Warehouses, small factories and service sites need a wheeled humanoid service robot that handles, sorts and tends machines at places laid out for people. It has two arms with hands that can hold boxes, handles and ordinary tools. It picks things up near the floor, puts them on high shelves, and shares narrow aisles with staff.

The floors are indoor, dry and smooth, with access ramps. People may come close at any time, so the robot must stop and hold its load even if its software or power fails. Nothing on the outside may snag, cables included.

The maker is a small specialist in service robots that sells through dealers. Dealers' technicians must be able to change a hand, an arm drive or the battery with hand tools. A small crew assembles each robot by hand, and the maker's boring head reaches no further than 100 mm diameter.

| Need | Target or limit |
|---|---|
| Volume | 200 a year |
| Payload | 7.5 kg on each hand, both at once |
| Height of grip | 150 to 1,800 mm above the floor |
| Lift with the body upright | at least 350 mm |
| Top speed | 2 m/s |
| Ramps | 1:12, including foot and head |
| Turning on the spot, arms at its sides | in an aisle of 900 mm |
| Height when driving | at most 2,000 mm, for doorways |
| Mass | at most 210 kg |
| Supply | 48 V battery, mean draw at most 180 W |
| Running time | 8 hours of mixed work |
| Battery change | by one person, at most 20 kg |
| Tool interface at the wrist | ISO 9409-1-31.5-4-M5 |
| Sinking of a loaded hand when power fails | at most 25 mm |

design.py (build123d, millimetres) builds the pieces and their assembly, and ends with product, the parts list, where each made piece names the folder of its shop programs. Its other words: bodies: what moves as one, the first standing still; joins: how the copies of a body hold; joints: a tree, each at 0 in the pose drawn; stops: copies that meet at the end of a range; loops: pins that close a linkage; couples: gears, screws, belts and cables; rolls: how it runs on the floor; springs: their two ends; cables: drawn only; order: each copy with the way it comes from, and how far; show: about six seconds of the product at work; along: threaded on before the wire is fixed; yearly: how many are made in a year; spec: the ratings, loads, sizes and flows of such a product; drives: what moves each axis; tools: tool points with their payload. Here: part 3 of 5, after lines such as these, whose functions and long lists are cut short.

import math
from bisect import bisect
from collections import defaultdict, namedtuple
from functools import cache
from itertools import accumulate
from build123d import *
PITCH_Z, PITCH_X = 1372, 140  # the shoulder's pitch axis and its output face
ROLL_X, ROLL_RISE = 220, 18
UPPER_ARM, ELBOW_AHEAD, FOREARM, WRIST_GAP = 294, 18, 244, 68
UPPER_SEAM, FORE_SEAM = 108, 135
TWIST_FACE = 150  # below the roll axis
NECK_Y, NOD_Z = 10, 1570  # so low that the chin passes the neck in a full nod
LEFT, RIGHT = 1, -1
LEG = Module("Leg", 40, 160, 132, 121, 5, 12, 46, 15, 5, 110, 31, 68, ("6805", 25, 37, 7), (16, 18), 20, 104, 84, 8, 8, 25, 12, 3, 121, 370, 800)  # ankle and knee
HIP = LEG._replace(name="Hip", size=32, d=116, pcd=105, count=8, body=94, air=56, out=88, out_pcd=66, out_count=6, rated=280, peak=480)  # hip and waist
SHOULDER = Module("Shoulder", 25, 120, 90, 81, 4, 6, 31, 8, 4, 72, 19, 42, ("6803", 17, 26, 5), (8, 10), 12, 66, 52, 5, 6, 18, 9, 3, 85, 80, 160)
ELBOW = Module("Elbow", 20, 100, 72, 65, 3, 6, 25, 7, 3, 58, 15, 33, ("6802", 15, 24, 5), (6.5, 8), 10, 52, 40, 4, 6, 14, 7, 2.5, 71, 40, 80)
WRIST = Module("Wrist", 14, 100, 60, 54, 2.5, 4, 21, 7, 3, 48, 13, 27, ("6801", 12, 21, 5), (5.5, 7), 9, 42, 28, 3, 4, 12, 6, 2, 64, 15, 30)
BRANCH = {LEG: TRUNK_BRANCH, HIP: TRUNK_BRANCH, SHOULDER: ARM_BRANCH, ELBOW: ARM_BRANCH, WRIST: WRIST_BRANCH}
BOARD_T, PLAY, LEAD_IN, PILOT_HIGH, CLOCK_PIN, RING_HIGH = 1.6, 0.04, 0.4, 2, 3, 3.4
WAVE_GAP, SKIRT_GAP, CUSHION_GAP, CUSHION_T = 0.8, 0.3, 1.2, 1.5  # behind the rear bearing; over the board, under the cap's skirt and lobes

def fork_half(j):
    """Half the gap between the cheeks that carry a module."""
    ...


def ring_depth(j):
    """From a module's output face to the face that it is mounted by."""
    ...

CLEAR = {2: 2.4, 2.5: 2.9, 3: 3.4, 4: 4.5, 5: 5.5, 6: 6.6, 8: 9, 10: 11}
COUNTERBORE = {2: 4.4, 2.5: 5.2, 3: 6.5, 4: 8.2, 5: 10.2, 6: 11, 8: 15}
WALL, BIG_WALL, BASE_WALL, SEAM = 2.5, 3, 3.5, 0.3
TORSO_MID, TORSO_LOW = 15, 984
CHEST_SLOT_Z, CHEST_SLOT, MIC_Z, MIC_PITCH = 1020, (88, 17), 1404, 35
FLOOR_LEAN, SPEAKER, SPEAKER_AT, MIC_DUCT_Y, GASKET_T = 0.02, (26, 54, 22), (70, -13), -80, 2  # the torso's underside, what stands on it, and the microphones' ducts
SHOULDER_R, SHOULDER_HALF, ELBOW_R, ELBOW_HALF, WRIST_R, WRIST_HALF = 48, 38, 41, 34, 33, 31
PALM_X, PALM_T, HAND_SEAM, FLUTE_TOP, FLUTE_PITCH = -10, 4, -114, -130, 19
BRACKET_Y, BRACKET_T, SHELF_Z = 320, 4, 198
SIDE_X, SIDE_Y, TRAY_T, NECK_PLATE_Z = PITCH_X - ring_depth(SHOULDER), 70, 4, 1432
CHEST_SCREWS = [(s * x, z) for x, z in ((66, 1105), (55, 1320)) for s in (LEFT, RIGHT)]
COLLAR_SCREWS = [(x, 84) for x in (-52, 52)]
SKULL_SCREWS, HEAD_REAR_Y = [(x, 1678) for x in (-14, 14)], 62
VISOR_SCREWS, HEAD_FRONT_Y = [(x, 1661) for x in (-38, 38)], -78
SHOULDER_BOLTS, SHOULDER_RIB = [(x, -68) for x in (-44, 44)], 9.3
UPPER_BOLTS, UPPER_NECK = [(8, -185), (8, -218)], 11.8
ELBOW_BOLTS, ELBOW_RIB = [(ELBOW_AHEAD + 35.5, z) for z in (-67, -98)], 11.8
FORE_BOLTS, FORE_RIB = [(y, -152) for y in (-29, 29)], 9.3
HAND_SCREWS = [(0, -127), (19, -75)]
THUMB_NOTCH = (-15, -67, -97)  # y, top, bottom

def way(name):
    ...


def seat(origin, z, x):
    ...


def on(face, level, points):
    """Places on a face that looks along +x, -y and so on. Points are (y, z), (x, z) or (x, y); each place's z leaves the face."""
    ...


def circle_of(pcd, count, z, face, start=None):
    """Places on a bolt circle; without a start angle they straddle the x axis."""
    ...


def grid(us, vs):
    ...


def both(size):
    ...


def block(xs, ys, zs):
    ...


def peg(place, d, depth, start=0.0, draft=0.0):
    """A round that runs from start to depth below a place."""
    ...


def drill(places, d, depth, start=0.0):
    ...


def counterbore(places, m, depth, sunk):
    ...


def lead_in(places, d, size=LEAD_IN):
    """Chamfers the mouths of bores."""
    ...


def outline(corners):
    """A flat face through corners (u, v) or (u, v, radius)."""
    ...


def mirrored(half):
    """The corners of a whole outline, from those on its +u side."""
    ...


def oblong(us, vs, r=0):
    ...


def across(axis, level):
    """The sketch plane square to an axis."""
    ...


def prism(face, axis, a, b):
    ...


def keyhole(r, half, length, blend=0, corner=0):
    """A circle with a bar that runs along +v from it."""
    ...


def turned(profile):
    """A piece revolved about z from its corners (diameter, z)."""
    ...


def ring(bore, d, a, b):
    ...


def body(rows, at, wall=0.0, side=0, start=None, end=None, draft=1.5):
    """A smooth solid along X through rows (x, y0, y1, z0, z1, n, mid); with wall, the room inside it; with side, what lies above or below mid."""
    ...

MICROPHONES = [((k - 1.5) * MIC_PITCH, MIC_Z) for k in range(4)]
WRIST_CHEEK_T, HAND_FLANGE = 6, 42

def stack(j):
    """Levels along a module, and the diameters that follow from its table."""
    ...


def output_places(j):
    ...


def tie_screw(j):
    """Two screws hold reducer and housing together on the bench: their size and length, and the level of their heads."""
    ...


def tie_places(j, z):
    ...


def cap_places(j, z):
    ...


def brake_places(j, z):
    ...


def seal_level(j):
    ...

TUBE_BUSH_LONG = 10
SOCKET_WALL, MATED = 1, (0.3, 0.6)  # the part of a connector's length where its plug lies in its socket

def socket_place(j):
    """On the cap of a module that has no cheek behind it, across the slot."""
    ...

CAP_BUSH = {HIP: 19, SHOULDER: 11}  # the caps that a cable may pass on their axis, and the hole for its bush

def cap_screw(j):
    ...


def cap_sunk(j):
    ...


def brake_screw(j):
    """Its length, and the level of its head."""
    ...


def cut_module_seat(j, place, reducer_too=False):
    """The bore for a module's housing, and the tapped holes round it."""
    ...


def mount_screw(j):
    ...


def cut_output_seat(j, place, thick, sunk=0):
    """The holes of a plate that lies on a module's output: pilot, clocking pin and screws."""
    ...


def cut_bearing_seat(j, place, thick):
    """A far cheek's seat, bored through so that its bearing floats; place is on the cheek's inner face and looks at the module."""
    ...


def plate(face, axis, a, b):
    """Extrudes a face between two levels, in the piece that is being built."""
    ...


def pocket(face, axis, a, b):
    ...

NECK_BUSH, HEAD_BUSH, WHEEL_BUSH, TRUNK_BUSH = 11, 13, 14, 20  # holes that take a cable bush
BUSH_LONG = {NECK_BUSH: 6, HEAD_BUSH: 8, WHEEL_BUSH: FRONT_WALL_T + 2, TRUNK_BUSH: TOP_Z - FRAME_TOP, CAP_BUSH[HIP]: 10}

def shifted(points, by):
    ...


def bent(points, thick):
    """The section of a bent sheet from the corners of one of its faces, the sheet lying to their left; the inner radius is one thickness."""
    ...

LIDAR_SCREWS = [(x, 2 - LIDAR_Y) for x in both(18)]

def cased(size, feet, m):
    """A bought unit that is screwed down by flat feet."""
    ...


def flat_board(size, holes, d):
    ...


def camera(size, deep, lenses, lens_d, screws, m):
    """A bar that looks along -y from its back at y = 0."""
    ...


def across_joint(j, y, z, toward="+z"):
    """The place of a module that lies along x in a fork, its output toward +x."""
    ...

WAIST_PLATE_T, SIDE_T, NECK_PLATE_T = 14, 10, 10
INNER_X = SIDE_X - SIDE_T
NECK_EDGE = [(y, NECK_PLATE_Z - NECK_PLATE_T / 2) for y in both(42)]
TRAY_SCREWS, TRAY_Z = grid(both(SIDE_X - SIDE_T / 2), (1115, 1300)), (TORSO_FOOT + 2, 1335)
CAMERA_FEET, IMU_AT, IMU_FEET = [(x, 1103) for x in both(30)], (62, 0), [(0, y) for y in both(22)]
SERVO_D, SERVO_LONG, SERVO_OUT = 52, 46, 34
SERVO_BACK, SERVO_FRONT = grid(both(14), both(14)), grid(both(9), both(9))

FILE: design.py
def make_neck_plate():
    with BuildPart() as piece:
        plate(outline(mirrored([(35, -52, 40), (INNER_X, -49, 4), (INNER_X, 50, 4), (60, 94, 10)])), "z", NECK_PLATE_Z - NECK_PLATE_T, NECK_PLATE_Z)
        drill(on("+z", NECK_PLATE_Z, shifted(SERVO_BACK, (0, NECK_Y))), CLEAR[3], NECK_PLATE_T)
        drill(on("+z", NECK_PLATE_Z, [(0, NECK_Y)]), 16, NECK_PLATE_T)
        drill(on("+z", NECK_PLATE_Z, COLLAR_SCREWS), CLEAR[4], NECK_PLATE_T)
        drill([*on("+x", INNER_X, NECK_EDGE), *on("-x", -INNER_X, NECK_EDGE)], 4, 13)
    return piece.part


# name: tray (-1 front, 1 rear), place on it, size, feet
TRAY_UNITS = {"Vision computer": (1, (0, 1275), (110, 70, 52), grid(both(62), both(22))), "Motion computer": (1, (0, 1180), (110, 70, 44), grid(both(62), both(22))),
              "Converter": (-1, (0, 1165), (100, 50, 26), [(x, 0) for x in both(57)]), "Bus hub": (-1, (0, 1228), (100, 50, 24), [(x, 0) for x in both(57)])}
FAN, FAN_T, FAN_SCREWS, FIN_PITCH, FIN_HIGH = 60, 15, [(-25, -25), (25, 25)], 6.25, 14
MIC_SCREWS, MIC_HIGH = [(x, 1372) for x in both(20)], 3


def make_tray_unit(name):
    """A computer turns its fins to the tray, where its fan blows into them."""
    side, _, size, feet = TRAY_UNITS[name]
    with BuildPart() as piece:
        add(cased(size, feet, 4))
        for k in range(-7, 8) if side > 0 else ():
            pocket(Pos(k * FIN_PITCH, 0) * oblong(both(2.2), both(size[1])), "z", 0, FIN_HIGH)
    return piece.part


def fan_places():
    return [at for tray, at, _, _ in TRAY_UNITS.values() if tray > 0]


def tray(side):
    a, b = sorted((side * SIDE_Y, side * (SIDE_Y + TRAY_T)))
    top = [(SIDE_X, TRAY_Z[1], 6)] + ([(32, TRAY_Z[1] + 5, 6), (28, MIC_SCREWS[0][1] + 8, 4)] if side < 0 else [])
    with BuildPart() as piece:
        plate(outline(mirrored([(SIDE_X, TRAY_Z[0], 6), *top])), "y", a, b)
        drill(on("+y", b, TRAY_SCREWS), CLEAR[4], TRAY_T)
        drill(on("+y", b, CHEST_SCREWS), CLEAR[4] if side < 0 else 4, TRAY_T)
        drill(on("+y", b, [p for where, at, _, feet in TRAY_UNITS.values() if where == side for p in shifted(feet, at)]), 4, TRAY_T)
        if side > 0:
            drill(on("+y", b, fan_places()), FAN - 4, TRAY_T)
            drill(on("+y", b, [p for at in fan_places() for p in shifted(FAN_SCREWS, at)]), 4, TRAY_T)
        else:
            drill(on("+y", b, [*MIC_SCREWS, *CAMERA_FEET]), 3, TRAY_T)
    return piece.part


def make_front_tray():
    return tray(-1)


def make_rear_tray():
    return tray(1)


def make_fan():
    with BuildPart() as piece:
        plate(oblong(both(FAN / 2), both(FAN / 2), 4), "z", 0, FAN_T)
        add(ring(24, FAN - 3, 0, FAN_T), mode=Mode.SUBTRACT)
        with PolarLocations(FAN / 3, 7):
            with Locations(Pos(0, 0, FAN_T / 2) * Rot(40, 0, 0)):
                Box(FAN / 3, 12, 1)
        drill(on("+z", FAN_T, grid(both(25), both(25))), CLEAR[4], FAN_T)
    return piece.part


def make_microphone_array():
    y = -SIDE_Y - TRAY_T
    with BuildPart() as piece:
        plate(outline(mirrored([(28, MIC_SCREWS[0][1] - 6, 3), (30, MIC_Z - 10), (60, MIC_Z - 8, 3), (60, MIC_Z + 5, 3)])), "y", y - BOARD_T, y)
        add([peg(p, 6, MIC_HIGH) for p in on("+y", y - BOARD_T, MICROPHONES)])
        drill(on("+y", y, MIC_SCREWS), CLEAR[3], BOARD_T)
    return piece.part


def make_microphone_gasket():
    """The chest's duct squeezes it by 30 %."""
    return ring(3, 6, 0, GASKET_T)


def speaker_places():
    x, y = SPEAKER_AT
    return [Pos(s * x, y, TORSO_LOW + BIG_WALL + (TORSO_MID - y) * FLOOR_LEAN) * Rot(-math.degrees(math.atan(FLOOR_LEAN)), 0, 0) for s in (LEFT, RIGHT)]


def make_speaker():
    """A closed box whose diaphragm looks down."""
    wide, long, high = SPEAKER
    with BuildPart() as piece:
        plate(oblong(both(wide / 2), both(long / 2), 3), "z", 0, high)
        pocket(oblong(both(wide / 2 - 3), both(long / 2 - 3), 8), "z", 0, 2)
    return piece.part


def make_inertial_unit():
    return cased((26, 30, 14), IMU_FEET, 3)


def make_stop_button():
    """For a 22.3 hole, from the panel's outer face"""
    return turned([(0, -38), (22, -38), (22, 0), (29, 0), (29, 4), (20, 4), (20, 10), (40, 10), (40, 20, 6), (0, 22)])


def make_power_button():
    return turned([(0, -38), (22, -38), (22, 0), (26, 0), (26, 2), (18, 2), (18, 3), (0, 3)])


def make_panel_nut():
    return ring(22, 28, -BIG_WALL - 5, -BIG_WALL)


HANGER_T, HANGER_HALF, CHEST_CAMERA_Y = 2, 40, -54.5
HANGER_PATH = [(-SIDE_Y, CAMERA_FEET[0][1] + 7), (-SIDE_Y, CHEST_SLOT_Z + 22), (CHEST_CAMERA_Y, CHEST_SLOT_Z + 22), (CHEST_CAMERA_Y, CHEST_SLOT_Z - 9)]
CHEST_CAMERA_SCREWS = both(30)


def make_camera_hanger():
    with BuildPart() as piece:
        plate(bent(HANGER_PATH, HANGER_T), "x", -HANGER_HALF, HANGER_HALF)
        drill(on("-y", -SIDE_Y, CAMERA_FEET), CLEAR[3], HANGER_T)
        drill(on("-y", CHEST_CAMERA_Y, [(x, CHEST_SLOT_Z) for x in CHEST_CAMERA_SCREWS]), CLEAR[3], HANGER_T)
    return piece.part


def make_chest_camera():
    return camera((92, 21), 17, (-25, 0, 25), 9, CHEST_CAMERA_SCREWS, 3)


def make_servo_case():
    """From its back face along z."""
    with BuildPart() as piece:
        add(turned([(10, 0), (SERVO_D, 0, 2), (SERVO_D, SERVO_LONG - 1, 2), (SERVO_OUT + 0.1, SERVO_LONG - 1), (SERVO_OUT + 0.1, SERVO_LONG - 6), (SERVO_OUT + 4.1, SERVO_LONG - 6), (SERVO_OUT + 4.1, SERVO_LONG - 10.1), (10, SERVO_LONG - 10.1)]))
        drill(on("-z", 0, SERVO_BACK), 3, 8)
    return piece.part


def make_servo_output():
    with BuildPart() as piece:
        add(turned([(10, SERVO_LONG - 10), (SERVO_OUT + 4, SERVO_LONG - 10), (SERVO_OUT + 4, SERVO_LONG - 6.1), (SERVO_OUT, SERVO_LONG - 6.1), (SERVO_OUT, SERVO_LONG), (10, SERVO_LONG)]))
        drill(on("+z", SERVO_LONG, SERVO_FRONT), 3, 7)
    return piece.part


NECK_FOOT_Z, NECK_T, NOD_X, NECK_WAY_Z = NECK_PLATE_Z + SERVO_LONG, 6, -SERVO_LONG / 2, 1516


def make_neck_bracket():
    with BuildPart() as piece:
        plate(outline([(NOD_X - NECK_T, NECK_FOOT_Z), (18, NECK_FOOT_Z), (18, NECK_FOOT_Z + NECK_T), (NOD_X, NECK_FOOT_Z + NECK_T, 6), (NOD_X, NOD_Z + 20), (NOD_X - NECK_T, NOD_Z + 20)]), "y", -20, 20)
        drill(on("+z", NECK_FOOT_Z + NECK_T, SERVO_FRONT), CLEAR[3], NECK_T)
        drill(on("+z", NECK_FOOT_Z + NECK_T, [(0, 0)]), NECK_BUSH, NECK_T)
        drill(on("+x", NOD_X, shifted(SERVO_BACK, (0, NOD_Z))), CLEAR[3], NECK_T)
        drill(on("+x", NOD_X, [(0, NOD_Z), (0, NECK_WAY_Z)]), NECK_BUSH, NECK_T)
    return piece.part


HEAD_TOP_Z, HEAD_T, HEAD_HALF, HEAD_ARM_T = 1704, 3, 44, 8
HEAD_ARM_SCREWS = [(-NOD_X + HEAD_ARM_T / 2, NECK_Y + y) for y in both(10)]
HEAD_PATH = [(HEAD_FRONT_Y + HEAD_T, 1612), (HEAD_FRONT_Y + HEAD_T, HEAD_TOP_Z), (HEAD_REAR_Y - HEAD_T, HEAD_TOP_Z), (HEAD_REAR_Y - HEAD_T, 1668)]
EYES_Z, EYES_SCREWS, DISPLAY_Z, DISPLAY_SCREWS = 1684, both(28), 1622, both(25)


def make_head_arm():
    """Waisted where it swings in the sleeve's mouth."""
    half = [(17, NOD_Z - 17, 2), (17, NOD_Z + 17, 10), (9, NOD_Z + 37, 10), (9, HEAD_TOP_Z - 40, 10), (17, HEAD_TOP_Z - 20, 10), (17, HEAD_TOP_Z, 2)]
    with BuildPart() as piece:
        plate(Pos(NECK_Y, 0) * outline(mirrored(half)), "x", -NOD_X, -NOD_X + HEAD_ARM_T)
        drill(on("+x", -NOD_X + HEAD_ARM_T, shifted(SERVO_FRONT, (NECK_Y, NOD_Z))), CLEAR[3], HEAD_ARM_T)
        drill(on("+x", -NOD_X + HEAD_ARM_T, [(NECK_Y, NOD_Z)]), HEAD_BUSH, HEAD_ARM_T)
        drill(on("+z", HEAD_TOP_Z, HEAD_ARM_SCREWS), 4, 11)
    return piece.part


def make_head_frame():
    with BuildPart() as piece:
        plate(bent(HEAD_PATH, HEAD_T), "x", -HEAD_HALF, HEAD_HALF)
        drill(on("+z", HEAD_TOP_Z + HEAD_T, HEAD_ARM_SCREWS), CLEAR[4], HEAD_T)
        drill(on("-y", HEAD_FRONT_Y, [*((x, EYES_Z) for x in EYES_SCREWS), *((x, DISPLAY_Z) for x in DISPLAY_SCREWS), *VISOR_SCREWS]), CLEAR[3], HEAD_T)
        drill(on("-y", HEAD_FRONT_Y, [(0, EYES_Z), (0, DISPLAY_Z + 30)]), 8, HEAD_T)
        drill(on("+y", HEAD_REAR_Y, SKULL_SCREWS), 3, HEAD_T)
        drill(on("+y", HEAD_REAR_Y, [(x, EYES_Z) for x in EYES_SCREWS]), 9, HEAD_T)  # for the camera's screws and their driver
    return piece.part


def make_stereo_camera():
    return camera((88, 20), 20, both(32), 12, EYES_SCREWS, 3)


def make_display():
    return camera((98, 98), 9, (0,), 92, DISPLAY_SCREWS, 3)


# ================================================================ arms
def along_limb(y, z, toward="+x"):
    """The place of a twist module, its output downward."""
    return seat((0, y, z), "+z", toward)


def roll_seat(toward):
    return seat((0, -fork_half(SHOULDER), 0), "+y", toward)


SHOULDER_FLANGE_T, SHOULDER_NECK, SHOULDER_CABLE_X, ARM_GROOVE, CHEEK_T = 8, (19, 11), -60, 6, 7


def blend_ribs(piece, centre, r, radius):
    """Rounds the upright corners where ribs meet a sleeve."""
    on_sleeve = lambda edge: abs(math.dist(tuple(edge.center())[:2], centre) - r) < 1e-4 and abs(edge.center().Y - centre[1]) > 1e-4
    fillet([edge for edge in piece.edges().filter_by(Axis.Z) if on_sleeve(edge)], radius)


def make_left_shoulder_link():
    """Its origin is where the roll axis crosses the arm."""
    root, z, (deep, high) = PITCH_X - ROLL_X, -ROLL_RISE, SHOULDER_NECK
    flange, back = seat((root, 0, z), "-x", "+z"), root + SHOULDER_FLANGE_T
    with BuildSketch() as drum:
        Circle(SHOULDER_R)
        add(outline(mirrored([(28, -38.5), (14, -SHOULDER_R - 1.5, 6)])))  # covers the two lowest screw ways
    with BuildPart() as piece:
        with BuildSketch(across("y", deep)) as side:
            add(drum.sketch)
            add(outline(mirrored([(high, 0), (high, back, 7.2), (high + 8, back), (high + 8, root)])).rotate(Axis.Z, -90).translate((0, z)))
            fillet([v for v in side.vertices() if abs(abs(v.Y - z) - high) < 1e-4 and -SHOULDER_R < v.X < -1], 7.2)
        extrude(amount=2 * deep)
        plate(drum.face(), "y", -SHOULDER_HALF, SHOULDER_HALF)
        add(peg(flange, SHOULDER.d - 2, SHOULDER_FLANGE_T))
        cut_module_seat(SHOULDER, roll_seat("-x"), reducer_too=True)
        cut_output_seat(SHOULDER, flange, SHOULDER_FLANGE_T)
        drill([flange * Pos(0, 0, root - SHOULDER_R) * p for p in output_places(SHOULDER)], 13, 2 * SHOULDER_R + 2)  # for screws and driver
        drill(on("+y", deep, [(SHOULDER_CABLE_X, z)]), 13, 2 * deep)
        drill([flange], 11, SHOULDER_CABLE_X - root)
        pocket(oblong((-SHOULDER_R - 5, 0), (-10, 4)), "y", SHOULDER_HALF - 8, SHOULDER_HALF)
    return piece.part


def make_right_shoulder_link():
    return mirror(make_left_shoulder_link(), Plane.YZ)


# A cheek's foot has a pair of screws and, across them, a pair of hardened dowels that carry the joint's torque
Foot = namedtuple("Foot", "screws dowels m screw_long dowel dowel_long")
DOWEL_PRESS, DOWEL_PLAY = 0.02, 0.03


def diagonals(near, far, half):
    return [(near, -half), (far, half)], [(near, half), (far, -half)]


def cut_cheek_foot(foot, face, thick):
    """face is the cheek's outer one; its z runs into the cheek, and its x toward the yoke."""
    counterbore([face * p for p in on("-z", 0, foot.screws)], foot.m, thick, foot.m + 0.2)
    drill([face * p for p in on("-z", 0, foot.dowels)], foot.dowel + DOWEL_PLAY, thick)


def cut_yoke_feet(foot, faces, thick, wall):
    for face in faces:
        drill([face * p for p in on("-z", thick, foot.screws)], foot.m, wall)
        drill([face * p for p in on("-z", thick, foot.dowels)], foot.dowel - DOWEL_PRESS, wall)


def beyond(j, output):
    """A fork's far cheek, from the place of its module's output."""
    return output * Pos(0, 0, 2 * fork_half(j)) * Rot(180, 0, 0)


def cheek_faces(j, output, thick):
    return [place * Pos(0, 0, -thick) for place in (output, beyond(j, output))]


def arm_cheek(j, r, long, half_wide, foot, driven, thick=CHEEK_T):
    """A fork's cheek in the frame of the module that it carries: it lies against the face z = 0, and its foot points to +x."""
    with BuildPart() as piece:
        plate(Rot(0, 0, -90) * keyhole(r, half_wide, long, 20, 3), "z", -thick, 0)
        if driven:
            cut_output_seat(j, Location(), thick)
            pocket(oblong((0, foot.screws[0][0] - 1), both(ARM_GROOVE / 2), 2.2), "z", -thick, 0)
        else:
            cut_bearing_seat(j, Location(), thick)
        cut_cheek_foot(foot, Pos(0, 0, -thick), thick)
    return piece.part


SHOULDER_YOKE, SHOULDER_FOOT = (53, 78), Foot(*diagonals(59, 71, 9), 4, 12, 6, 16)
ELBOW_YOKE, ELBOW_FOOT = (43, 68), Foot(*diagonals(49, 61, 9), 4, 12, 5, 14)
FORE_YOKE, FORE_FOOT = (FORE_SEAM, 162), Foot(*diagonals(FOREARM - 157, FOREARM - 144, 7), 3, 10, 4, 12)
ELBOW_SLANT = math.degrees(math.atan2(ELBOW_AHEAD, 56))


def elbow_faces():
    return cheek_faces(ELBOW, across_joint(ELBOW, ELBOW_AHEAD, 0, "-z"), CHEEK_T)


def make_shoulder_cheek(driven):
    return arm_cheek(SHOULDER, 34, SHOULDER_YOKE[1], 15, SHOULDER_FOOT, driven)


def make_elbow_cheek(driven):
    """Its foot leans back to the forearm's axis."""
    half, outer = fork_half(ELBOW), fork_half(ELBOW) + CHEEK_T
    sign = 1 if driven else -1
    with BuildPart() as piece:
        with BuildSketch(across("x", sign * half)) as side:
            Circle(27)
            add(outline([(-16, -12), (ELBOW_AHEAD - 15, -45, 20), (ELBOW_AHEAD - 15, -ELBOW_YOKE[1], 3), (ELBOW_AHEAD + 15, -ELBOW_YOKE[1], 3), (ELBOW_AHEAD + 15, -35, 20), (27, 0)]))
            fillet([v for v in side.vertices() if abs(math.hypot(v.X, v.Y) - 27) < 1e-4 and v.Y < -1], 8)
        extrude(amount=sign * CHEEK_T)
        if driven:
            cut_output_seat(ELBOW, elbow_output(), CHEEK_T)
            pocket(Rot(0, 0, ELBOW_SLANT) * oblong(both(ARM_GROOVE / 2), (-50, 0), 2.2), "x", half, outer)
        else:
            cut_bearing_seat(ELBOW, seat((-half, 0, 0), "+x", "+z"), CHEEK_T)
        cut_cheek_foot(ELBOW_FOOT, elbow_faces()[not driven], CHEEK_T)
    return piece.part


def elbow_output():
    return Rot(ELBOW_SLANT, 0, 0) * across_joint(ELBOW, 0, 0, "-z")


def make_forearm_cheek(driven):
    return arm_cheek(WRIST, 20, FOREARM - FORE_YOKE[0] - 1, 12, FORE_FOOT, driven, WRIST_CHEEK_T)


def make_shoulder_yoke():
    """Holds the twist module between the shoulder's cheeks"""
    half, (top, low), face = fork_half(SHOULDER), SHOULDER_YOKE, TWIST_FACE - ring_depth(ELBOW)
    with BuildPart() as piece:
        add(peg(Pos(0, 0, -top), ELBOW.d, face - top))
        plate(oblong(both(15), both(half)), "z", -low, -top)
        plate(oblong(both(47), both(SHOULDER_RIB), 2), "z", -low, -top - 7)
        blend_ribs(piece, (0, 0), ELBOW.d / 2, 5.2)
        cut_module_seat(ELBOW, along_limb(0, -TWIST_FACE))
        drill([Pos(0, 0, -top)], ELBOW.body, face - top)
        pocket(oblong(both(4), (-half - 5, 0)), "z", -top - 12, -top)
        cut_yoke_feet(SHOULDER_FOOT, cheek_faces(SHOULDER, roll_seat("-z"), CHEEK_T), CHEEK_T, half - 20)
        drill(on("+y", SHOULDER_RIB, SHOULDER_BOLTS), CLEAR[3], 2 * SHOULDER_RIB)
    return piece.part


# The upper arm is lapped onto a flange of its own, so that a straight driver reaches the twist module's screws
UPPER_FLANGE_T, UPPER_HALF, LAP, LAP_FOOT = 7, 15, (-190, -249), Foot([(207, 0), (229, 0)], [(196, 0), (240, 0)], 6, 20, 6, 24)
LAP_FACE = seat((0, UPPER_HALF, 0), "-y", "-z")


def make_upper_arm_flange():
    """From the twist module's output to the lap."""
    top, under, half = -TWIST_FACE, -TWIST_FACE - UPPER_FLANGE_T, UPPER_HALF
    with BuildPart() as piece:
        with BuildSketch(across("x", -25)):
            add(outline([(-26, top), (-26, under), (-half, under), (-half, LAP[0]), (0, LAP[0], 3.2), (0, LAP[1], 6), (half, LAP[1]), (half, under), (26, under), (26, top)]))
            with Locations(*((y, under - 3.2) for y in both(half))):
                Circle(3.2, mode=Mode.SUBTRACT)  # reliefs beside the screw heads
        extrude(amount=50)
        for s in (1, -1):
            pocket(oblong(both(60), (-UPPER_ARM, under)), "x", *sorted((s * UPPER_NECK, s * 45)))
        cut_output_seat(ELBOW, along_limb(0, top), UPPER_FLANGE_T)
        drill([along_limb(0, top)], 9, UPPER_FLANGE_T + 6, UPPER_FLANGE_T)
        pocket(oblong(both(6), (under - 23, under), 5.5), "x", -UPPER_NECK, UPPER_NECK)
        drill(on("+x", UPPER_NECK, UPPER_BOLTS), CLEAR[3], 2 * UPPER_NECK)
        cut_cheek_foot(LAP_FOOT, LAP_FACE, half)
    return piece.part


def make_upper_arm():
    """From the lap to the elbow's drum."""
    drum, half, (top, step) = Pos(-ELBOW_AHEAD, -UPPER_ARM), UPPER_HALF, (z - 0.2 for z in LAP)
    with BuildPart() as piece:
        with BuildSketch(across("x", -ELBOW_HALF)) as side:
            with Locations(drum):
                Circle(ELBOW_R)
            add(outline([(-half, top), (-half, -235, 60), (-24, -UPPER_ARM), (half, -UPPER_ARM), (half, step), (0, step, 5.2), (0, top, 4)]))
            fillet([v for v in side.vertices() if abs(math.hypot(v.X + ELBOW_AHEAD, v.Y + UPPER_ARM) - ELBOW_R) < 1e-4 and v.Y > 1 - UPPER_ARM], 5.5)
        extrude(amount=2 * ELBOW_HALF)
        for s in (1, -1):
            pocket(oblong(both(60), (-UPPER_ARM, top)) - drum * Face(Wire.make_circle(ELBOW_R)), "x", *sorted((s * UPPER_NECK, s * 45)))
        cut_module_seat(ELBOW, across_joint(ELBOW, -ELBOW_AHEAD, -UPPER_ARM), reducer_too=True)
        pocket(oblong((-ELBOW_AHEAD - 4, -ELBOW_AHEAD + 4), (-UPPER_ARM, ELBOW_R + 5 - UPPER_ARM)), "x", -ELBOW_HALF, 7 - ELBOW_HALF)
        cut_yoke_feet(LAP_FOOT, [LAP_FACE], half, half + 2)
    return piece.part


def make_elbow_yoke():
    """Holds the forearm's twist module between the elbow's cheeks"""
    half, (top, low), face, y = fork_half(ELBOW), ELBOW_YOKE, FORE_SEAM - ring_depth(WRIST), ELBOW_AHEAD
    with BuildPart() as piece:
        add(peg(Pos(0, y, -top - 12), WRIST.d, face - top - 12))
        plate(oblong(both(half), (y - 15, y + 15)), "z", -low, -top)
        plate(oblong(both(ELBOW_RIB), (y, y + 38.5), 2), "z", -face, -top - 19)
        blend_ribs(piece, (0, y), WRIST.d / 2, 5.2)
        cut_module_seat(WRIST, along_limb(y, -FORE_SEAM))
        drill([Pos(0, y, -top)], WRIST.body, face - top)
        pocket(oblong((0, half + 5), (y - 4, y + 4)), "z", -top - 12, -top)
        cut_yoke_feet(ELBOW_FOOT, elbow_faces(), CHEEK_T, half - 15)
        drill(on("+x", ELBOW_RIB, ELBOW_BOLTS), CLEAR[3], 2 * ELBOW_RIB)
    return piece.part


FORE_FLANGE_T, FORE_SLEEVE = 6, 47


def make_forearm_yoke():
    """Joins the twist module's output to the wrist's cheeks"""
    half, (top, low) = fork_half(WRIST), FORE_YOKE
    with BuildPart() as piece:
        add(peg(Pos(0, 0, -top), FORE_SLEEVE, low - top))
        plate(oblong(both(half), both(12)), "z", -low, -top)
        plate(oblong(both(FORE_RIB), both(33), 2), "z", -low, -top)
        blend_ribs(piece, (0, 0), FORE_SLEEVE / 2, 3.2)
        drill([seat((0, 0, -low), "-z", "+x")], 38, low - top - FORE_FLANGE_T)
        cut_output_seat(WRIST, along_limb(0, -top), FORE_FLANGE_T)
        cut_yoke_feet(FORE_FOOT, cheek_faces(WRIST, across_joint(WRIST, 0, -FOREARM), WRIST_CHEEK_T), WRIST_CHEEK_T, half - 15)
        drill(on("+x", FORE_RIB, FORE_BOLTS), CLEAR[3], 2 * FORE_RIB)
    return piece.part


def swing_seat(toward):
    return seat((0, -fork_half(WRIST), -WRIST_GAP), "+y", toward)


WRIST_WAY = 8  # the groove for the leads between the drums, and for their connector


def make_wrist_body():
    """Two drums square to each other; its origin is on the pitch axis."""
    neck, split = 23, -WRIST_GAP / 2

    def view(sign):
        """A drum's circle, the neck, and the other drum seen from its side."""
        with BuildSketch() as sketch:
            Circle(WRIST_R)
            add(outline(mirrored([(neck, 0), (neck, -sign * (WRIST_GAP / 2 + 1)), (WRIST_HALF, -sign * (WRIST_GAP / 2 + 8)), (WRIST_HALF, -sign * (WRIST_GAP + WRIST_R + 5))])))
            fillet([v for v in sketch.vertices() if abs(abs(v.X) - neck) < 1e-4 and abs(v.Y) > 1], 5.5)
        return sketch.face()

    with BuildPart() as piece:
        plate(view(1), "x", -WRIST_R - 1, WRIST_R + 1)
        add(prism(Pos(0, 2 * split) * view(-1), "y", -WRIST_R - 1, WRIST_R + 1), mode=Mode.INTERSECT)
        cut_module_seat(WRIST, across_joint(WRIST, 0, 0, "-z"), reducer_too=True)
        cut_module_seat(WRIST, swing_seat("+z"), reducer_too=True)
        half = WRIST_WAY / 2
        way_round = lambda side, end: outline([(-side * half, end), (-side * half, split - math.copysign(half, end - split), 3), (side * 40, split - math.copysign(half, end - split)),
                                               (side * 40, split + math.copysign(half, end - split)), (side * half, split + math.copysign(half, end - split), 3), (side * half, end)])
        pocket(way_round(1, 0), "x", -WRIST_R - 1, -17)
        pocket(way_round(-1, -WRIST_GAP), "y", 17, WRIST_R + 1)
        pocket(oblong((-40, 0), (split - half, split + half), 3.2), "y", 9, WRIST_R + 1)
    return piece.part


# The yoke's foot follows ISO 9409-1-31.5-4-M5 in its four M5, a recess of 20 and a dowel hole of 5, but lacks the round of 40
FLANGE_PCD, FLANGE_RECESS, FLANGE_DOWEL, FOOT_TOP, FOOT_HALF = 31.5, 20, 5, 36, 17.5
# The hand slides onto the adapter's spigot and a dowel, and one screw from behind holds it
PALM_TOP, PALM_HALF, SPIGOT_LONG, PALM_DOWEL, HAND_LOCK_Z = 50, 30, 12, (0, -23), -56.5


def flange_screws(z):
    return circle_of(FLANGE_PCD, 4, z, "-z")


def make_wrist_yoke():
    inner = -fork_half(WRIST)
    outer, thick = inner - WRIST_CHEEK_T, HAND_FLANGE - FOOT_TOP
    with BuildPart() as piece:
        plate(Rot(0, 0, 180) * keyhole(21, FOOT_HALF, HAND_FLANGE, 20), "y", outer, inner)
        plate(oblong(both(FOOT_HALF), (-HAND_FLANGE, -FOOT_TOP)), "y", inner, PALM_HALF)
        cut_output_seat(WRIST, seat((0, inner, 0), "+y", "-z"), WRIST_CHEEK_T)
        pocket(oblong(both(2.5), (-HAND_FLANGE - 5, 0), 2), "y", outer, inner)
        drill(flange_screws(-HAND_FLANGE), 5, thick)
        drill(on("-z", -HAND_FLANGE, [(0, FLANGE_PCD / 2)]), FLANGE_DOWEL + DOWEL_PLAY, thick)
        drill(on("-z", -HAND_FLANGE, [(0, 0)]), FLANGE_RECESS, 4)
        pocket(oblong(both(2.5), (outer - 5, 5), 2), "z", -HAND_FLANGE, -FOOT_TOP)
    return piece.part


# The hand's supply and bus are plugged as it slides on
ADAPTER_BORE, PALM_BORE, HAND_PLUG_D, HAND_PLUG_Z, HAND_SOCKET_END = 7.5, 11, 6, (-52, -67), -70.5


def make_hand_plug():
    d, (top, tip), end = ADAPTER_BORE - PLAY, HAND_PLUG_Z, -PALM_TOP - SPIGOT_LONG
    return turned([(0, top), (d, top), (d, end), (HAND_PLUG_D, end), (HAND_PLUG_D, tip + 0.5), (HAND_PLUG_D - 1, tip), (0, tip)])


def make_hand_socket():
    d, top, floor = PALM_BORE - PLAY, -PALM_TOP - SPIGOT_LONG - 0.5, HAND_PLUG_Z[1] - 0.5
    return turned([(0, floor), (HAND_PLUG_D + PLAY, floor), (HAND_PLUG_D + PLAY, top - 0.6), (HAND_PLUG_D + 1.2, top), (d, top), (d, HAND_SOCKET_END), (0, HAND_SOCKET_END)])


def make_hand_adapter():
    thick, d = PALM_TOP - HAND_FLANGE, FLANGE_RECESS - PLAY
    with BuildPart() as piece:
        plate(oblong(both(FOOT_HALF), both(PALM_HALF), 3), "z", -PALM_TOP, -HAND_FLANGE)
        add(peg(Pos(0, 0, 2.5 - HAND_FLANGE), d, 2.5 + thick + SPIGOT_LONG))
        chamfer([face.outer_wire().edge() for face in (piece.faces().sort_by(Axis.Z)[k] for k in (0, -1))], LEAD_IN)
        drill([Pos(0, 0, 2.5 - HAND_FLANGE)], ADAPTER_BORE, 2.5 + thick + SPIGOT_LONG)
        counterbore(flange_screws(-PALM_TOP), 5, thick, 3)
        drill(on("+z", -HAND_FLANGE, [(0, FLANGE_PCD / 2)]), FLANGE_DOWEL - DOWEL_PRESS, thick)
        drill(on("+z", -HAND_FLANGE, [PALM_DOWEL]), 4 - DOWEL_PRESS, thick)
        drill(on("+y", FLANGE_RECESS / 2, [(0, HAND_LOCK_Z)]), 5, 7.5)
    return piece.part


# ================================================================ hands
# A finger's frame lies on its knuckle: the finger points to -z and bends toward -x.
KNUCKLES = [(2, -28.5, -160), (2, -9.5, -162), (2, 9.5, -160), (2, 28.5, -156)]
PHALANX, FINGER_R, FINGER_HALF, FORK_HALF, CASE_HALF, CASE_LONG, CASE_FOOT = 41, 7.5, 8.5, 6.5, 5.5, 40, 8
CRANK, CRANK_ANGLE, PIN_D, DRIVE_SQUARE, LINK_T, LINK_Y = 5.5, 40, 2, 3, 1.2, 5.1
CASE_SCREWS, CASE_THREAD, HUB_D, HEAD_SIDE = (16, 28), 4.7, 6, LINK_Y - 0.1
FINGER_TRAVEL, THUMB_TRAVEL = 90, 48  # with its tip joint the thumb curls by 105 degrees, and closes on the palm
THUMB_ROOT, THUMB_KNUCKLE, THUMB_SLANT = (2, -27, -79), (-49, 0, -23), 48
PALM_WRIST, PALM_PAD_T = 65.5, 5
HAND_BOARD, HAND_BOARD_AT, HAND_BOARD_SCREWS, HAND_BOARD_X = (50, 30), (10, -100.5), [(-21.5, 11.5), (21.5, -11.5)], -3
HAND_BOARD_WRIST, HAND_BOARD_PLUGS = (0, 11.5), [(-13.5, -11), (-4.5, -11), (4.5, -11), (13.5, -11), (-13.5, 11), (13.5, 11)]
STUD = (CRANK * math.sin(math.radians(CRANK_ANGLE)), -CRANK * math.cos(math.radians(CRANK_ANGLE)))
TIP_PIN, PIN_SEAT, LINK_EYE = (-STUD[0], STUD[1]), PIN_D + 0.02, PIN_D + 0.03
LINK_LONG = math.dist(STUD, (TIP_PIN[0], TIP_PIN[1] - PHALANX))


def finger_frames(angle):
    """The inner and outer phalanx and the link between palm and outer phalanx, with the knuckle bent by angle."""
    inner = Rot(0, angle, 0)
    outer = lambda bend: inner * Pos(0, 0, -PHALANX) * Rot(0, bend, 0)
    pin = lambda bend: (outer(bend) * Pos(TIP_PIN[0], 0, TIP_PIN[1])).position - Vector(STUD[0], 0, STUD[1])
    low, high = -20.0, 110.0
    for _ in range(40):
        low, high = ((low + high) / 2, high) if pin((low + high) / 2).length > LINK_LONG else (low, (low + high) / 2)
    return inner, outer(low), Pos(STUD[0], LINK_Y, STUD[1]) * Rot(0, math.degrees(math.atan2(-pin(low).X, -pin(low).Z)), 0)


def make_finger_drive_case():
    """A coreless motor 10 x 20 and a planetary stage 10 x 13 lie above the foot that takes the screws; the worm head holds the angle sensor"""
    with BuildPart() as piece:
        plate(outline([(-FINGER_R, -FINGER_R, FINGER_R), (FINGER_R, -FINGER_R, FINGER_R), (FINGER_R, CASE_LONG, 2), (-CASE_FOOT, CASE_LONG, 2), (-CASE_FOOT, 11), (-FINGER_R, 11)]), "y", -CASE_HALF, CASE_HALF)
        pocket(oblong(both(10), (-10, 5)), "y", HEAD_SIDE, CASE_HALF)
        add(peg(on("-y", HEAD_SIDE, [STUD])[0], PIN_D, LINK_T + 0.2))
        drill(on("+y", CASE_HALF, [(0, 0)]), HUB_D + 0.1, 2 * CASE_HALF)
        drill(on("+y", 2.1, [(0, 0)]), HUB_D + 2.1, 4.2)
        drill(on("-x", -CASE_FOOT, [(0, z) for z in CASE_SCREWS]), 2, CASE_THREAD)
    return piece.part


def square_hole():
    pocket(oblong(both(DRIVE_SQUARE / 2), both(DRIVE_SQUARE / 2)), "y", -FINGER_HALF, FINGER_HALF)


def make_finger_drive_hub():
    with BuildPart() as piece:
        add(Rot(90, 0, 0) * turned([(0, -HEAD_SIDE), (HUB_D, -HEAD_SIDE), (HUB_D, -2), (HUB_D + 2, -2), (HUB_D + 2, 2), (HUB_D, 2), (HUB_D, CASE_HALF), (0, CASE_HALF)]))
        square_hole()
    return piece.part


def make_drive_key():
    """Ground 0.03 over the broached squares of phalanx and hub."""
    half = (DRIVE_SQUARE + 0.03) / 2
    with BuildPart() as piece:
        plate(oblong(both(half), both(half)), "y", -FINGER_HALF, FINGER_HALF)
    return piece.part


def bevel_sides(piece, size):
    chamfer([e for f in piece.faces().filter_by(Axis.Y) if abs(abs(f.center().Y) - piece.part.bounding_box().max.Y) < 1e-4 for e in f.outer_wire().edges()], size)


WEB, CORE, LINK_SLOT = 2, (-29.5, -9), 3.6  # the phalanx is solid under its pad, but for the link's slot


def make_inner_phalanx():
    with BuildPart() as piece:
        plate(oblong(both(FINGER_R), (-PHALANX - FINGER_R, FINGER_R), FINGER_R), "y", -FINGER_HALF, FINGER_HALF)
        bevel_sides(piece, 1)
        add(block((-10, FINGER_R - WEB), (FORK_HALF - LINK_SLOT, FORK_HALF), (-60, 10)), mode=Mode.SUBTRACT)
        add(block((-10, FINGER_R - WEB), both(FORK_HALF), (-60, CORE[0])), mode=Mode.SUBTRACT)
        for span in ((CORE[1], 10), (-60, 9 - PHALANX)):
            add(block(both(10), both(FORK_HALF), span), mode=Mode.SUBTRACT)
        square_hole()
        drill([*on("+y", FINGER_HALF, [(0, -PHALANX)]), *on("-y", -FINGER_HALF, [(0, -PHALANX)])], PIN_SEAT, FINGER_HALF - FORK_HALF)
    return piece.part


TIP_FACE = [(-FINGER_R, -8), (-11.5, -41)]

def make_outer_phalanx():
    with BuildPart() as piece:
        plate(outline([(-FINGER_R, FINGER_R, FINGER_R), (FINGER_R, FINGER_R, FINGER_R), (FINGER_R, -14, 40), (-3, -42.5, 3.4), (*TIP_FACE[1], 3.4), (*TIP_FACE[0], 20)]), "y", -FINGER_R, FINGER_R)
        bevel_sides(piece, 1)
        pocket(oblong(both(15), (-9, 15)), "y", HEAD_SIDE, FINGER_R)
        pocket(oblong(both(15), (-9, 15)), "y", -FINGER_R, 0.1 - FORK_HALF)
        drill(on("+y", FINGER_R, [(0, 0)]), PIN_D + 0.03, 2 * FINGER_R)
        drill(on("+y", FINGER_R, [TIP_PIN]), PIN_SEAT, 2 * FINGER_R)
    return piece.part


def make_finger_link():
    with BuildPart() as piece:
        with BuildSketch(across("y", LINK_T)):
            add(oblong(both(1.4), (-LINK_LONG, 0)))
            with Locations((0, 0), (0, -LINK_LONG)):
                Circle(2.1)
        extrude(amount=LINK_T)
        drill(on("+y", LINK_T, [(0, 0), (0, -LINK_LONG)]), LINK_EYE, LINK_T)
    return piece.part


PAD_T, FINGER_PAD = 2, (15, 20)


def make_finger_pad():
    """One size for both phalanges."""
    with BuildPart() as piece:
        plate(oblong(both(FINGER_PAD[0] / 2), both(FINGER_PAD[1] / 2), 3), "z", 0, PAD_T)
    return piece.part


def thumb_knuckle():
    return Pos(*THUMB_KNUCKLE) * Rot(0, THUMB_SLANT, 0) * Rot(0, 0, 180)


THUMB_FLOOR = 4.2


def make_thumb_base():
    """Forks on the swing drive and carries the thumb's own drive."""

    def at(x, z, r=0):
        p = (thumb_knuckle() * Pos(x, 0, z)).position
        return p.X, p.Z, r

    floor, roof = -CASE_FOOT - THUMB_FLOOR, FINGER_R + 0.3
    with BuildPart() as piece:
        plate(outline([(5, FINGER_HALF), (-15, FINGER_HALF, 4), at(roof + 2.2, CASE_LONG + 4, 4), at(roof + 2.2, 13.5, 1), at(roof, 13.5), at(-CASE_FOOT, 11), at(floor, 11, 1),
                       (at(floor, 34.4)[0], -FINGER_HALF, 3), (5, -FINGER_HALF)]), "y", -FINGER_HALF, CASE_HALF)
        pocket(outline([at(roof, 5), at(roof, CASE_LONG + 1.5, 2.2), at(-CASE_FOOT, CASE_LONG + 1.5, 2.2), at(-CASE_FOOT, 5)]), "y", -CASE_HALF, CASE_HALF)
        pocket(oblong((-9.5, 12), both(FORK_HALF), 2.2), "y", -FINGER_HALF, CASE_HALF)
        pocket(oblong(both(DRIVE_SQUARE / 2), both(DRIVE_SQUARE / 2)), "z", -FINGER_HALF, FINGER_HALF)
        drill([thumb_knuckle() * p for p in on("-x", floor, [(0, z) for z in CASE_SCREWS])], CLEAR[2], THUMB_FLOOR)
    return piece.part


def palm_face(inset=0.0):
    y, _, bottom = THUMB_NOTCH
    top = -PALM_WRIST - 3 * bool(inset)
    return outline([(y + inset, top), (31 - inset, top), (36 - inset, -92, 20), (37.5 - inset, -143.5, 2), (-9.5, -151, 30), (inset - 37.5, -149, 2), (inset - 36.5, bottom - inset, 2), (y + inset, bottom - inset, 3.5)])


def case_screws():
    return [*((y, z + dz) for _, y, z in KNUCKLES for dz in CASE_SCREWS), *((THUMB_ROOT[1] + dy, THUMB_ROOT[2]) for dy in CASE_SCREWS)]


def make_left_palm():
    top = PALM_X + PALM_T
    with BuildPart() as piece:
        plate(oblong(both(PALM_HALF), (-PALM_WRIST, -PALM_TOP)), "x", -16, 16)
        chamfer(piece.edges().filter_by(Axis.Z), 3)
        plate(palm_face(), "x", PALM_X, top)
        y = THUMB_NOTCH[0]
        plate(outline([(y - 6, -PALM_WRIST), (y, -PALM_WRIST, 5.2), (y, -PALM_WRIST - 6), (y + 2, -PALM_WRIST - 6), (y + 2, 1 - PALM_WRIST), (y - 6, 1 - PALM_WRIST)]), "x", PALM_X, top)
        add([peg(p, 5.5, HAND_BOARD_X - top) for p in on("+x", HAND_BOARD_X, shifted(HAND_BOARD_SCREWS, HAND_BOARD_AT))])
        drill(on("+x", HAND_BOARD_X, shifted(HAND_BOARD_SCREWS, HAND_BOARD_AT)), 2, HAND_BOARD_X - PALM_X)
        counterbore(on("-x", PALM_X, case_screws()), 2, PALM_T, 2.1)
        counterbore(on("-x", PALM_X, HAND_SCREWS), 3, PALM_T, 1.8)
        drill([Pos(0, 0, -PALM_TOP)], FLANGE_RECESS, SPIGOT_LONG + 0.5)
        drill([Pos(0, 0, -PALM_TOP)], PALM_BORE, PALM_WRIST - PALM_TOP)
        lead_in([Pos(0, 0, -PALM_TOP)], FLANGE_RECESS)
        drill(on("+z", -PALM_TOP, [PALM_DOWEL]), 4 + DOWEL_PLAY, 8)
        counterbore(on("+y", PALM_HALF, [(0, HAND_LOCK_Z)]), 5, PALM_HALF - FLANGE_RECESS / 2 + 1, 5.5)
    return piece.part


def make_right_palm():
    return mirror(make_left_palm(), Plane.YZ)


def make_palm_pad():
    with BuildPart() as piece:
        plate(palm_face(0.5), "z", -PALM_PAD_T / 2, PALM_PAD_T / 2)
        drill(on("+z", PALM_PAD_T / 2, HAND_SCREWS), COUNTERBORE[3], PALM_PAD_T)  # over the screws of the hand's back
    return piece.part


def make_hand_board():
    return flat_board(HAND_BOARD, [*HAND_BOARD_SCREWS, *((-u, v) for u, v in HAND_BOARD_SCREWS)], 2.2)


# ================================================================ putting it together
places, bodies = defaultdict(list), defaultdict(list)
joins, joints, drives, couples, loops, stops, springs, wheels, tools, cables = ([] for _ in range(10))
frames, fasteners = {}, {}
HERE = Location()


def point(frame, p=(0, 0, 0)):
    return [round(v, 3) for v in (frame * Pos(*p)).position]


def heading(frame, name):
    to = way(name) if isinstance(name, str) else Vector(*name).normalized()
    return [round(v, 5) for v in (frame * Pos(to)).position - frame.position]


def copy(name, place, body):
    places[name].append(place)
    bodies[body].append(f"{name}-{len(places[name])}")
    return bodies[body][-1]


def hinge(name, parent, child, frame, axis, span=None):
    joints.append({"name": name, "type": "hinge", "on": parent, "moves": child, "at": point(frame), "axis": heading(frame, axis), **({"range": list(span)} if span else {})})


class Bench:
    """The steps that build one group."""

    def __init__(self, name):
        self.name, self.steps = name, []

    def step(self, copies, frame=HERE, side=None, travel=0):
        self.steps.append({"put": copies, **({"from": heading(frame, side), "travel": travel} if side else {})})

    def fit(self, name, place, body, side=None, travel=0, **joined):
        """Puts one copy on from a side of its own frame, and joins it: glue="Housing-1"."""
        made = copy(name, place, body)
        self.step([made], place, side, travel)
        joins.extend([made, other, how] for how, other in joined.items())
        return made

    def take(self, group, frame, side, travel):
        self.steps.append({"group": group.name, "steps": group.steps})
        self.step(["@" + group.name], frame, side, travel)

    def screws(self, body, frame, spots, m, length, button=False):
        """Cap screws are of class 12.9, button heads 10.9; all that clamp metal to metal are set with thread locker."""
        name = f"{'Button' if button else 'Cap'} screw M{m}x{length}"
        fasteners[name] = ("ISO7380" if button else "ISO4762", m, length)
        self.step([copy(name, frame * p, body) for p in spots], frame * spots[0], "+z", length + 1)

    def lead(self, copies, frame, *moves):
        """Brings copies in by several moves (side, length), listed from their place outward."""
        self.steps.append({"put": copies, "path": [[round(v * length, 3) for v in heading(frame, side)] for side, length in moves]})

    def bushes(self, body, wall, hole, spots):
        for place in spots:
            self.fit(f"Cable bush {hole}", place, body, "+z", BUSH_LONG[hole] + 2, glue=wall)

    def foot(self, body, foot, face, yoke):
        """Screws a cheek to its yoke, then drives in the dowels; face is the cheek's outer one."""
        self.screws(body, face, on("-z", foot.m + 0.2, foot.screws), foot.m, foot.screw_long)
        for spot in foot.dowels:
            self.fit(f"Dowel {foot.dowel}x{foot.dowel_long}", face * Pos(*spot), body, "-z", foot.dowel_long + 1, press=yoke)

    def bearing(self, j, place, side, outer_body, inner_body, journal):
        """Presses a bearing onto its journal, and returns its outer ring."""
        rings = [copy(f"Bearing {j.bearing[0]} {part} ring", place, body) for part, body in (("outer", outer_body), ("inner", inner_body))]
        self.step(rings, place, side, j.brake + 3 * j.bearing[3] + 5)
        joins.append([rings[1], journal, "press"])
        return rings[0]

    def socket(self, branch, place, body, holder, side="+z"):
        self.fit(f"{branch.name} socket", place, body, side, branch.connector[2] + 2, glue=holder)

    def plug(self, branch, place, body, side, lift=0):
        """It comes from a side, to lie in line with its socket, and is pushed home."""
        self.lead([copy(f"{branch.name} plug", place, body)], place, ("+z", lift or MATED[0] * branch.connector[2] + 1), (side, 120))

    def cover(self, name, place, body, side, travel, frame, tips, m, glued=(), studs=False):
        """A cover with heat-set inserts in its bosses' tips. glued: (name, place, side) of what is bonded to it beforehand. Returns the ball studs in its inserts."""
        group = Bench(f"{name} {len(places[name]) + 1} with inserts")
        shell = group.fit(name, place, body)
        inserts = [copy(f"Insert M{m}", frame * p, body) for p in tips]
        group.step(inserts, frame * tips[0], "+z", 8)
        joins.extend([insert, shell, "press"] for insert in inserts)  # knurled, and melted in
        for part, at, toward in glued:
            group.fit(part, at, body, toward, 10, glue=shell)
        balls = [group.fit("Ball stud", frame * p, body, "+z", 8) for p in tips if studs]
        self.take(group, frame, side, travel)
        return balls


def part_name(j, name):
    """The hip's module shares what lies along its axis with the ankle's and the knee's."""
    shared = j is HIP and name in ("rotor shaft", "cable tube", "tube bush", "board guard", "rotor encoder", "output encoder")
    return f"{(LEG if shared else j).name} {name}"


def build_module(j, joint, place, output, fixed, moving, speed, forked):
    """A joint module on its own bench. place is its housing's frame, output that of its output flange; returns the bench and the rear cap."""
    b, s, rotor, part = Bench(joint + " module"), stack(j), joint + " rotor", lambda name: part_name(j, name)
    housing = b.fit(part("housing"), place, fixed)
    b.fit(f"Wave washer {j.bearing[0]}", place * Pos(0, 0, s.wall + j.bearing[3]), fixed, "-z", j.length)
    stator = b.fit(part("stator"), place, fixed, "-z", j.stack + 8, glue=housing)
    spindle = Bench(joint + " rotor shaft")
    shaft = spindle.fit(part("rotor shaft"), place, rotor)
    magnets = spindle.fit(part("rotor"), place, rotor, "-z", j.length, glue=shaft)
    spindle.fit(part("tube bush"), place, rotor, "+z", TUBE_BUSH_LONG + 2, glue=shaft)
    spindle.bearing(j, place * Pos(0, 0, s.wall - WAVE_GAP), "+z", fixed, rotor, shaft)
    ahead = spindle.bearing(j, place * Pos(0, 0, s.plate + 1), "-z", fixed, rotor, shaft)
    b.take(spindle, place, "-z", j.length)
    front = Bench(joint + " bearing plate")
    lid = front.fit(part("bearing plate"), place, fixed)
    front.steps.append({"put": [copy(part("seal"), place * Pos(0, 0, seal_level(j)), fixed)], "in_place": "opened"})
    b.take(front, place, "-z", j.gear)
    # Both hubs are pressed on while the shaft's other end stands on the anvil, so that no bearing takes the force; then the reducer slides over its wave generator, turning.
    wave = b.fit(part("wave generator"), place, rotor, "-z", j.gear)
    disc, (length, level) = copy(part("brake disc"), place, rotor), brake_screw(j)
    b.step([copy(part("brake"), place, fixed), disc], place, "+z", j.brake + 12)
    b.screws(fixed, place, brake_places(j, level), s.brake_m, length)
    flexspline, (m, length, level) = copy(part("flexspline"), output, moving), tie_screw(j)
    b.step([copy(part("circular spline"), place, fixed), flexspline], place, "-z", j.gear)
    b.screws(fixed, place, tie_places(j, level), m, length)
    joins.extend([[ahead, lid, "glue"], [wave, shaft, "press"], [disc, shaft, "press"]])  # the front bearing locates the rotor, the rear one floats
    b.fit(part("rotor encoder"), place, rotor, "+z", 12, glue=shaft)
    tube = b.fit(part("cable tube"), output, moving, "+z", j.length, glue=flexspline)
    b.fit(part("output encoder"), output, moving, "+z", 10, glue=tube)
    board = b.fit(part("driver board"), place * Pos(0, 0, s.board), fixed, "+z", 10)
    b.fit(part("board guard"), place * Pos(0, 0, s.board), fixed, "+z", 5, glue=board)
    b.step([copy(f"Cushion M{j.cap_m:g}", place * p, fixed) for p in cap_places(j, s.board + BOARD_T)], place, "+z", 5)
    if forked:  # the far cheek's bearing is pressed onto the loose cap, with an anvil under its thin roof
        rear = Bench(joint + " rear cap")
        cap = rear.fit(part("rear cap"), place, fixed)
        rear.bearing(j, place * Pos(0, 0, j.length + 1), "+z", moving, fixed, cap)
        b.take(rear, place, "+z", 15)
    else:
        cap = b.fit(part("rear cap"), place, fixed, "+z", 15)
    b.screws(fixed, place, cap_places(j, j.length - cap_sunk(j)), j.cap_m, cap_screw(j))
    hinge(rotor, fixed, rotor, place, "+z")
    couples.append({"follows": rotor, "drive": joint, "ratio": -j.ratio, "between": [wave, flexspline], "unit": True})
    drives.append({"joint": joint, "by": [stator, magnets], "rated": j.rated, "peak": j.peak, "speed": speed, "brake": True})
    frames[joint] = (j, place, output, fixed, moving)
    return b, cap


def mount_module(bench, j, joint, place, output, fixed, moving, speed, socket=False, through=False, forked=False):
    """socket: one of its two leads ends in a socket on its cap; through: a cable passes the cap on its axis; forked: the cap bears a fork's far cheek."""
    module, cap = build_module(j, joint, place, output, fixed, moving, speed, forked)
    if through:
        module.bushes(fixed, cap, CAP_BUSH[j], [place * Pos(0, 0, j.length + j.bearing[3] + 1)])
    if socket:
        module.socket(BRANCH[j], place * socket_place(j), fixed, cap)
    bench.take(module, place, "-z", j.length + 10 + socket * BRANCH[j].connector[2])
    bench.screws(fixed, place, circle_of(j.pcd, j.count, j.gear - j.grip, "-z"), j.m, mount_screw(j))


def plug_module(bench, joint, side, lift=0):
    j, place, _, fixed, _ = frames[joint]
    bench.plug(BRANCH[j], place * socket_place(j), fixed, side, lift)


def bolt_output(bench, joint, grip, button=False):
    j, _, output, _, moving = frames[joint]
    bench.screws(moving, output * Pos(0, 0, -grip), output_places(j), j.out_m, {8: 25, 5: 16, 4: 16, 3: 12}[j.out_m], button)


def far_cheek(bench, name, place, joint):
    """The cheek that slides over the bearing on a joint's rear cap."""
    _, frame, _, _, body = frames[joint]
    bench.step([copy(name, place, body)], frame, "+z", 20)


ABOUT = Rot(0, 0, 180)
SIDE_NAME = {LEFT: "left", RIGHT: "right"}


def lidar_bench(bracket, end):
    b = Bench(bracket.lower() + " with lidar")
    b.fit(bracket, end, "base")
    b.fit("Lidar", end, "base", "-y", 30)
    b.screws("base", end, on("-z", SHELF_Z - BRACKET_T, LIDAR_SCREWS), 3, 10)
    return b
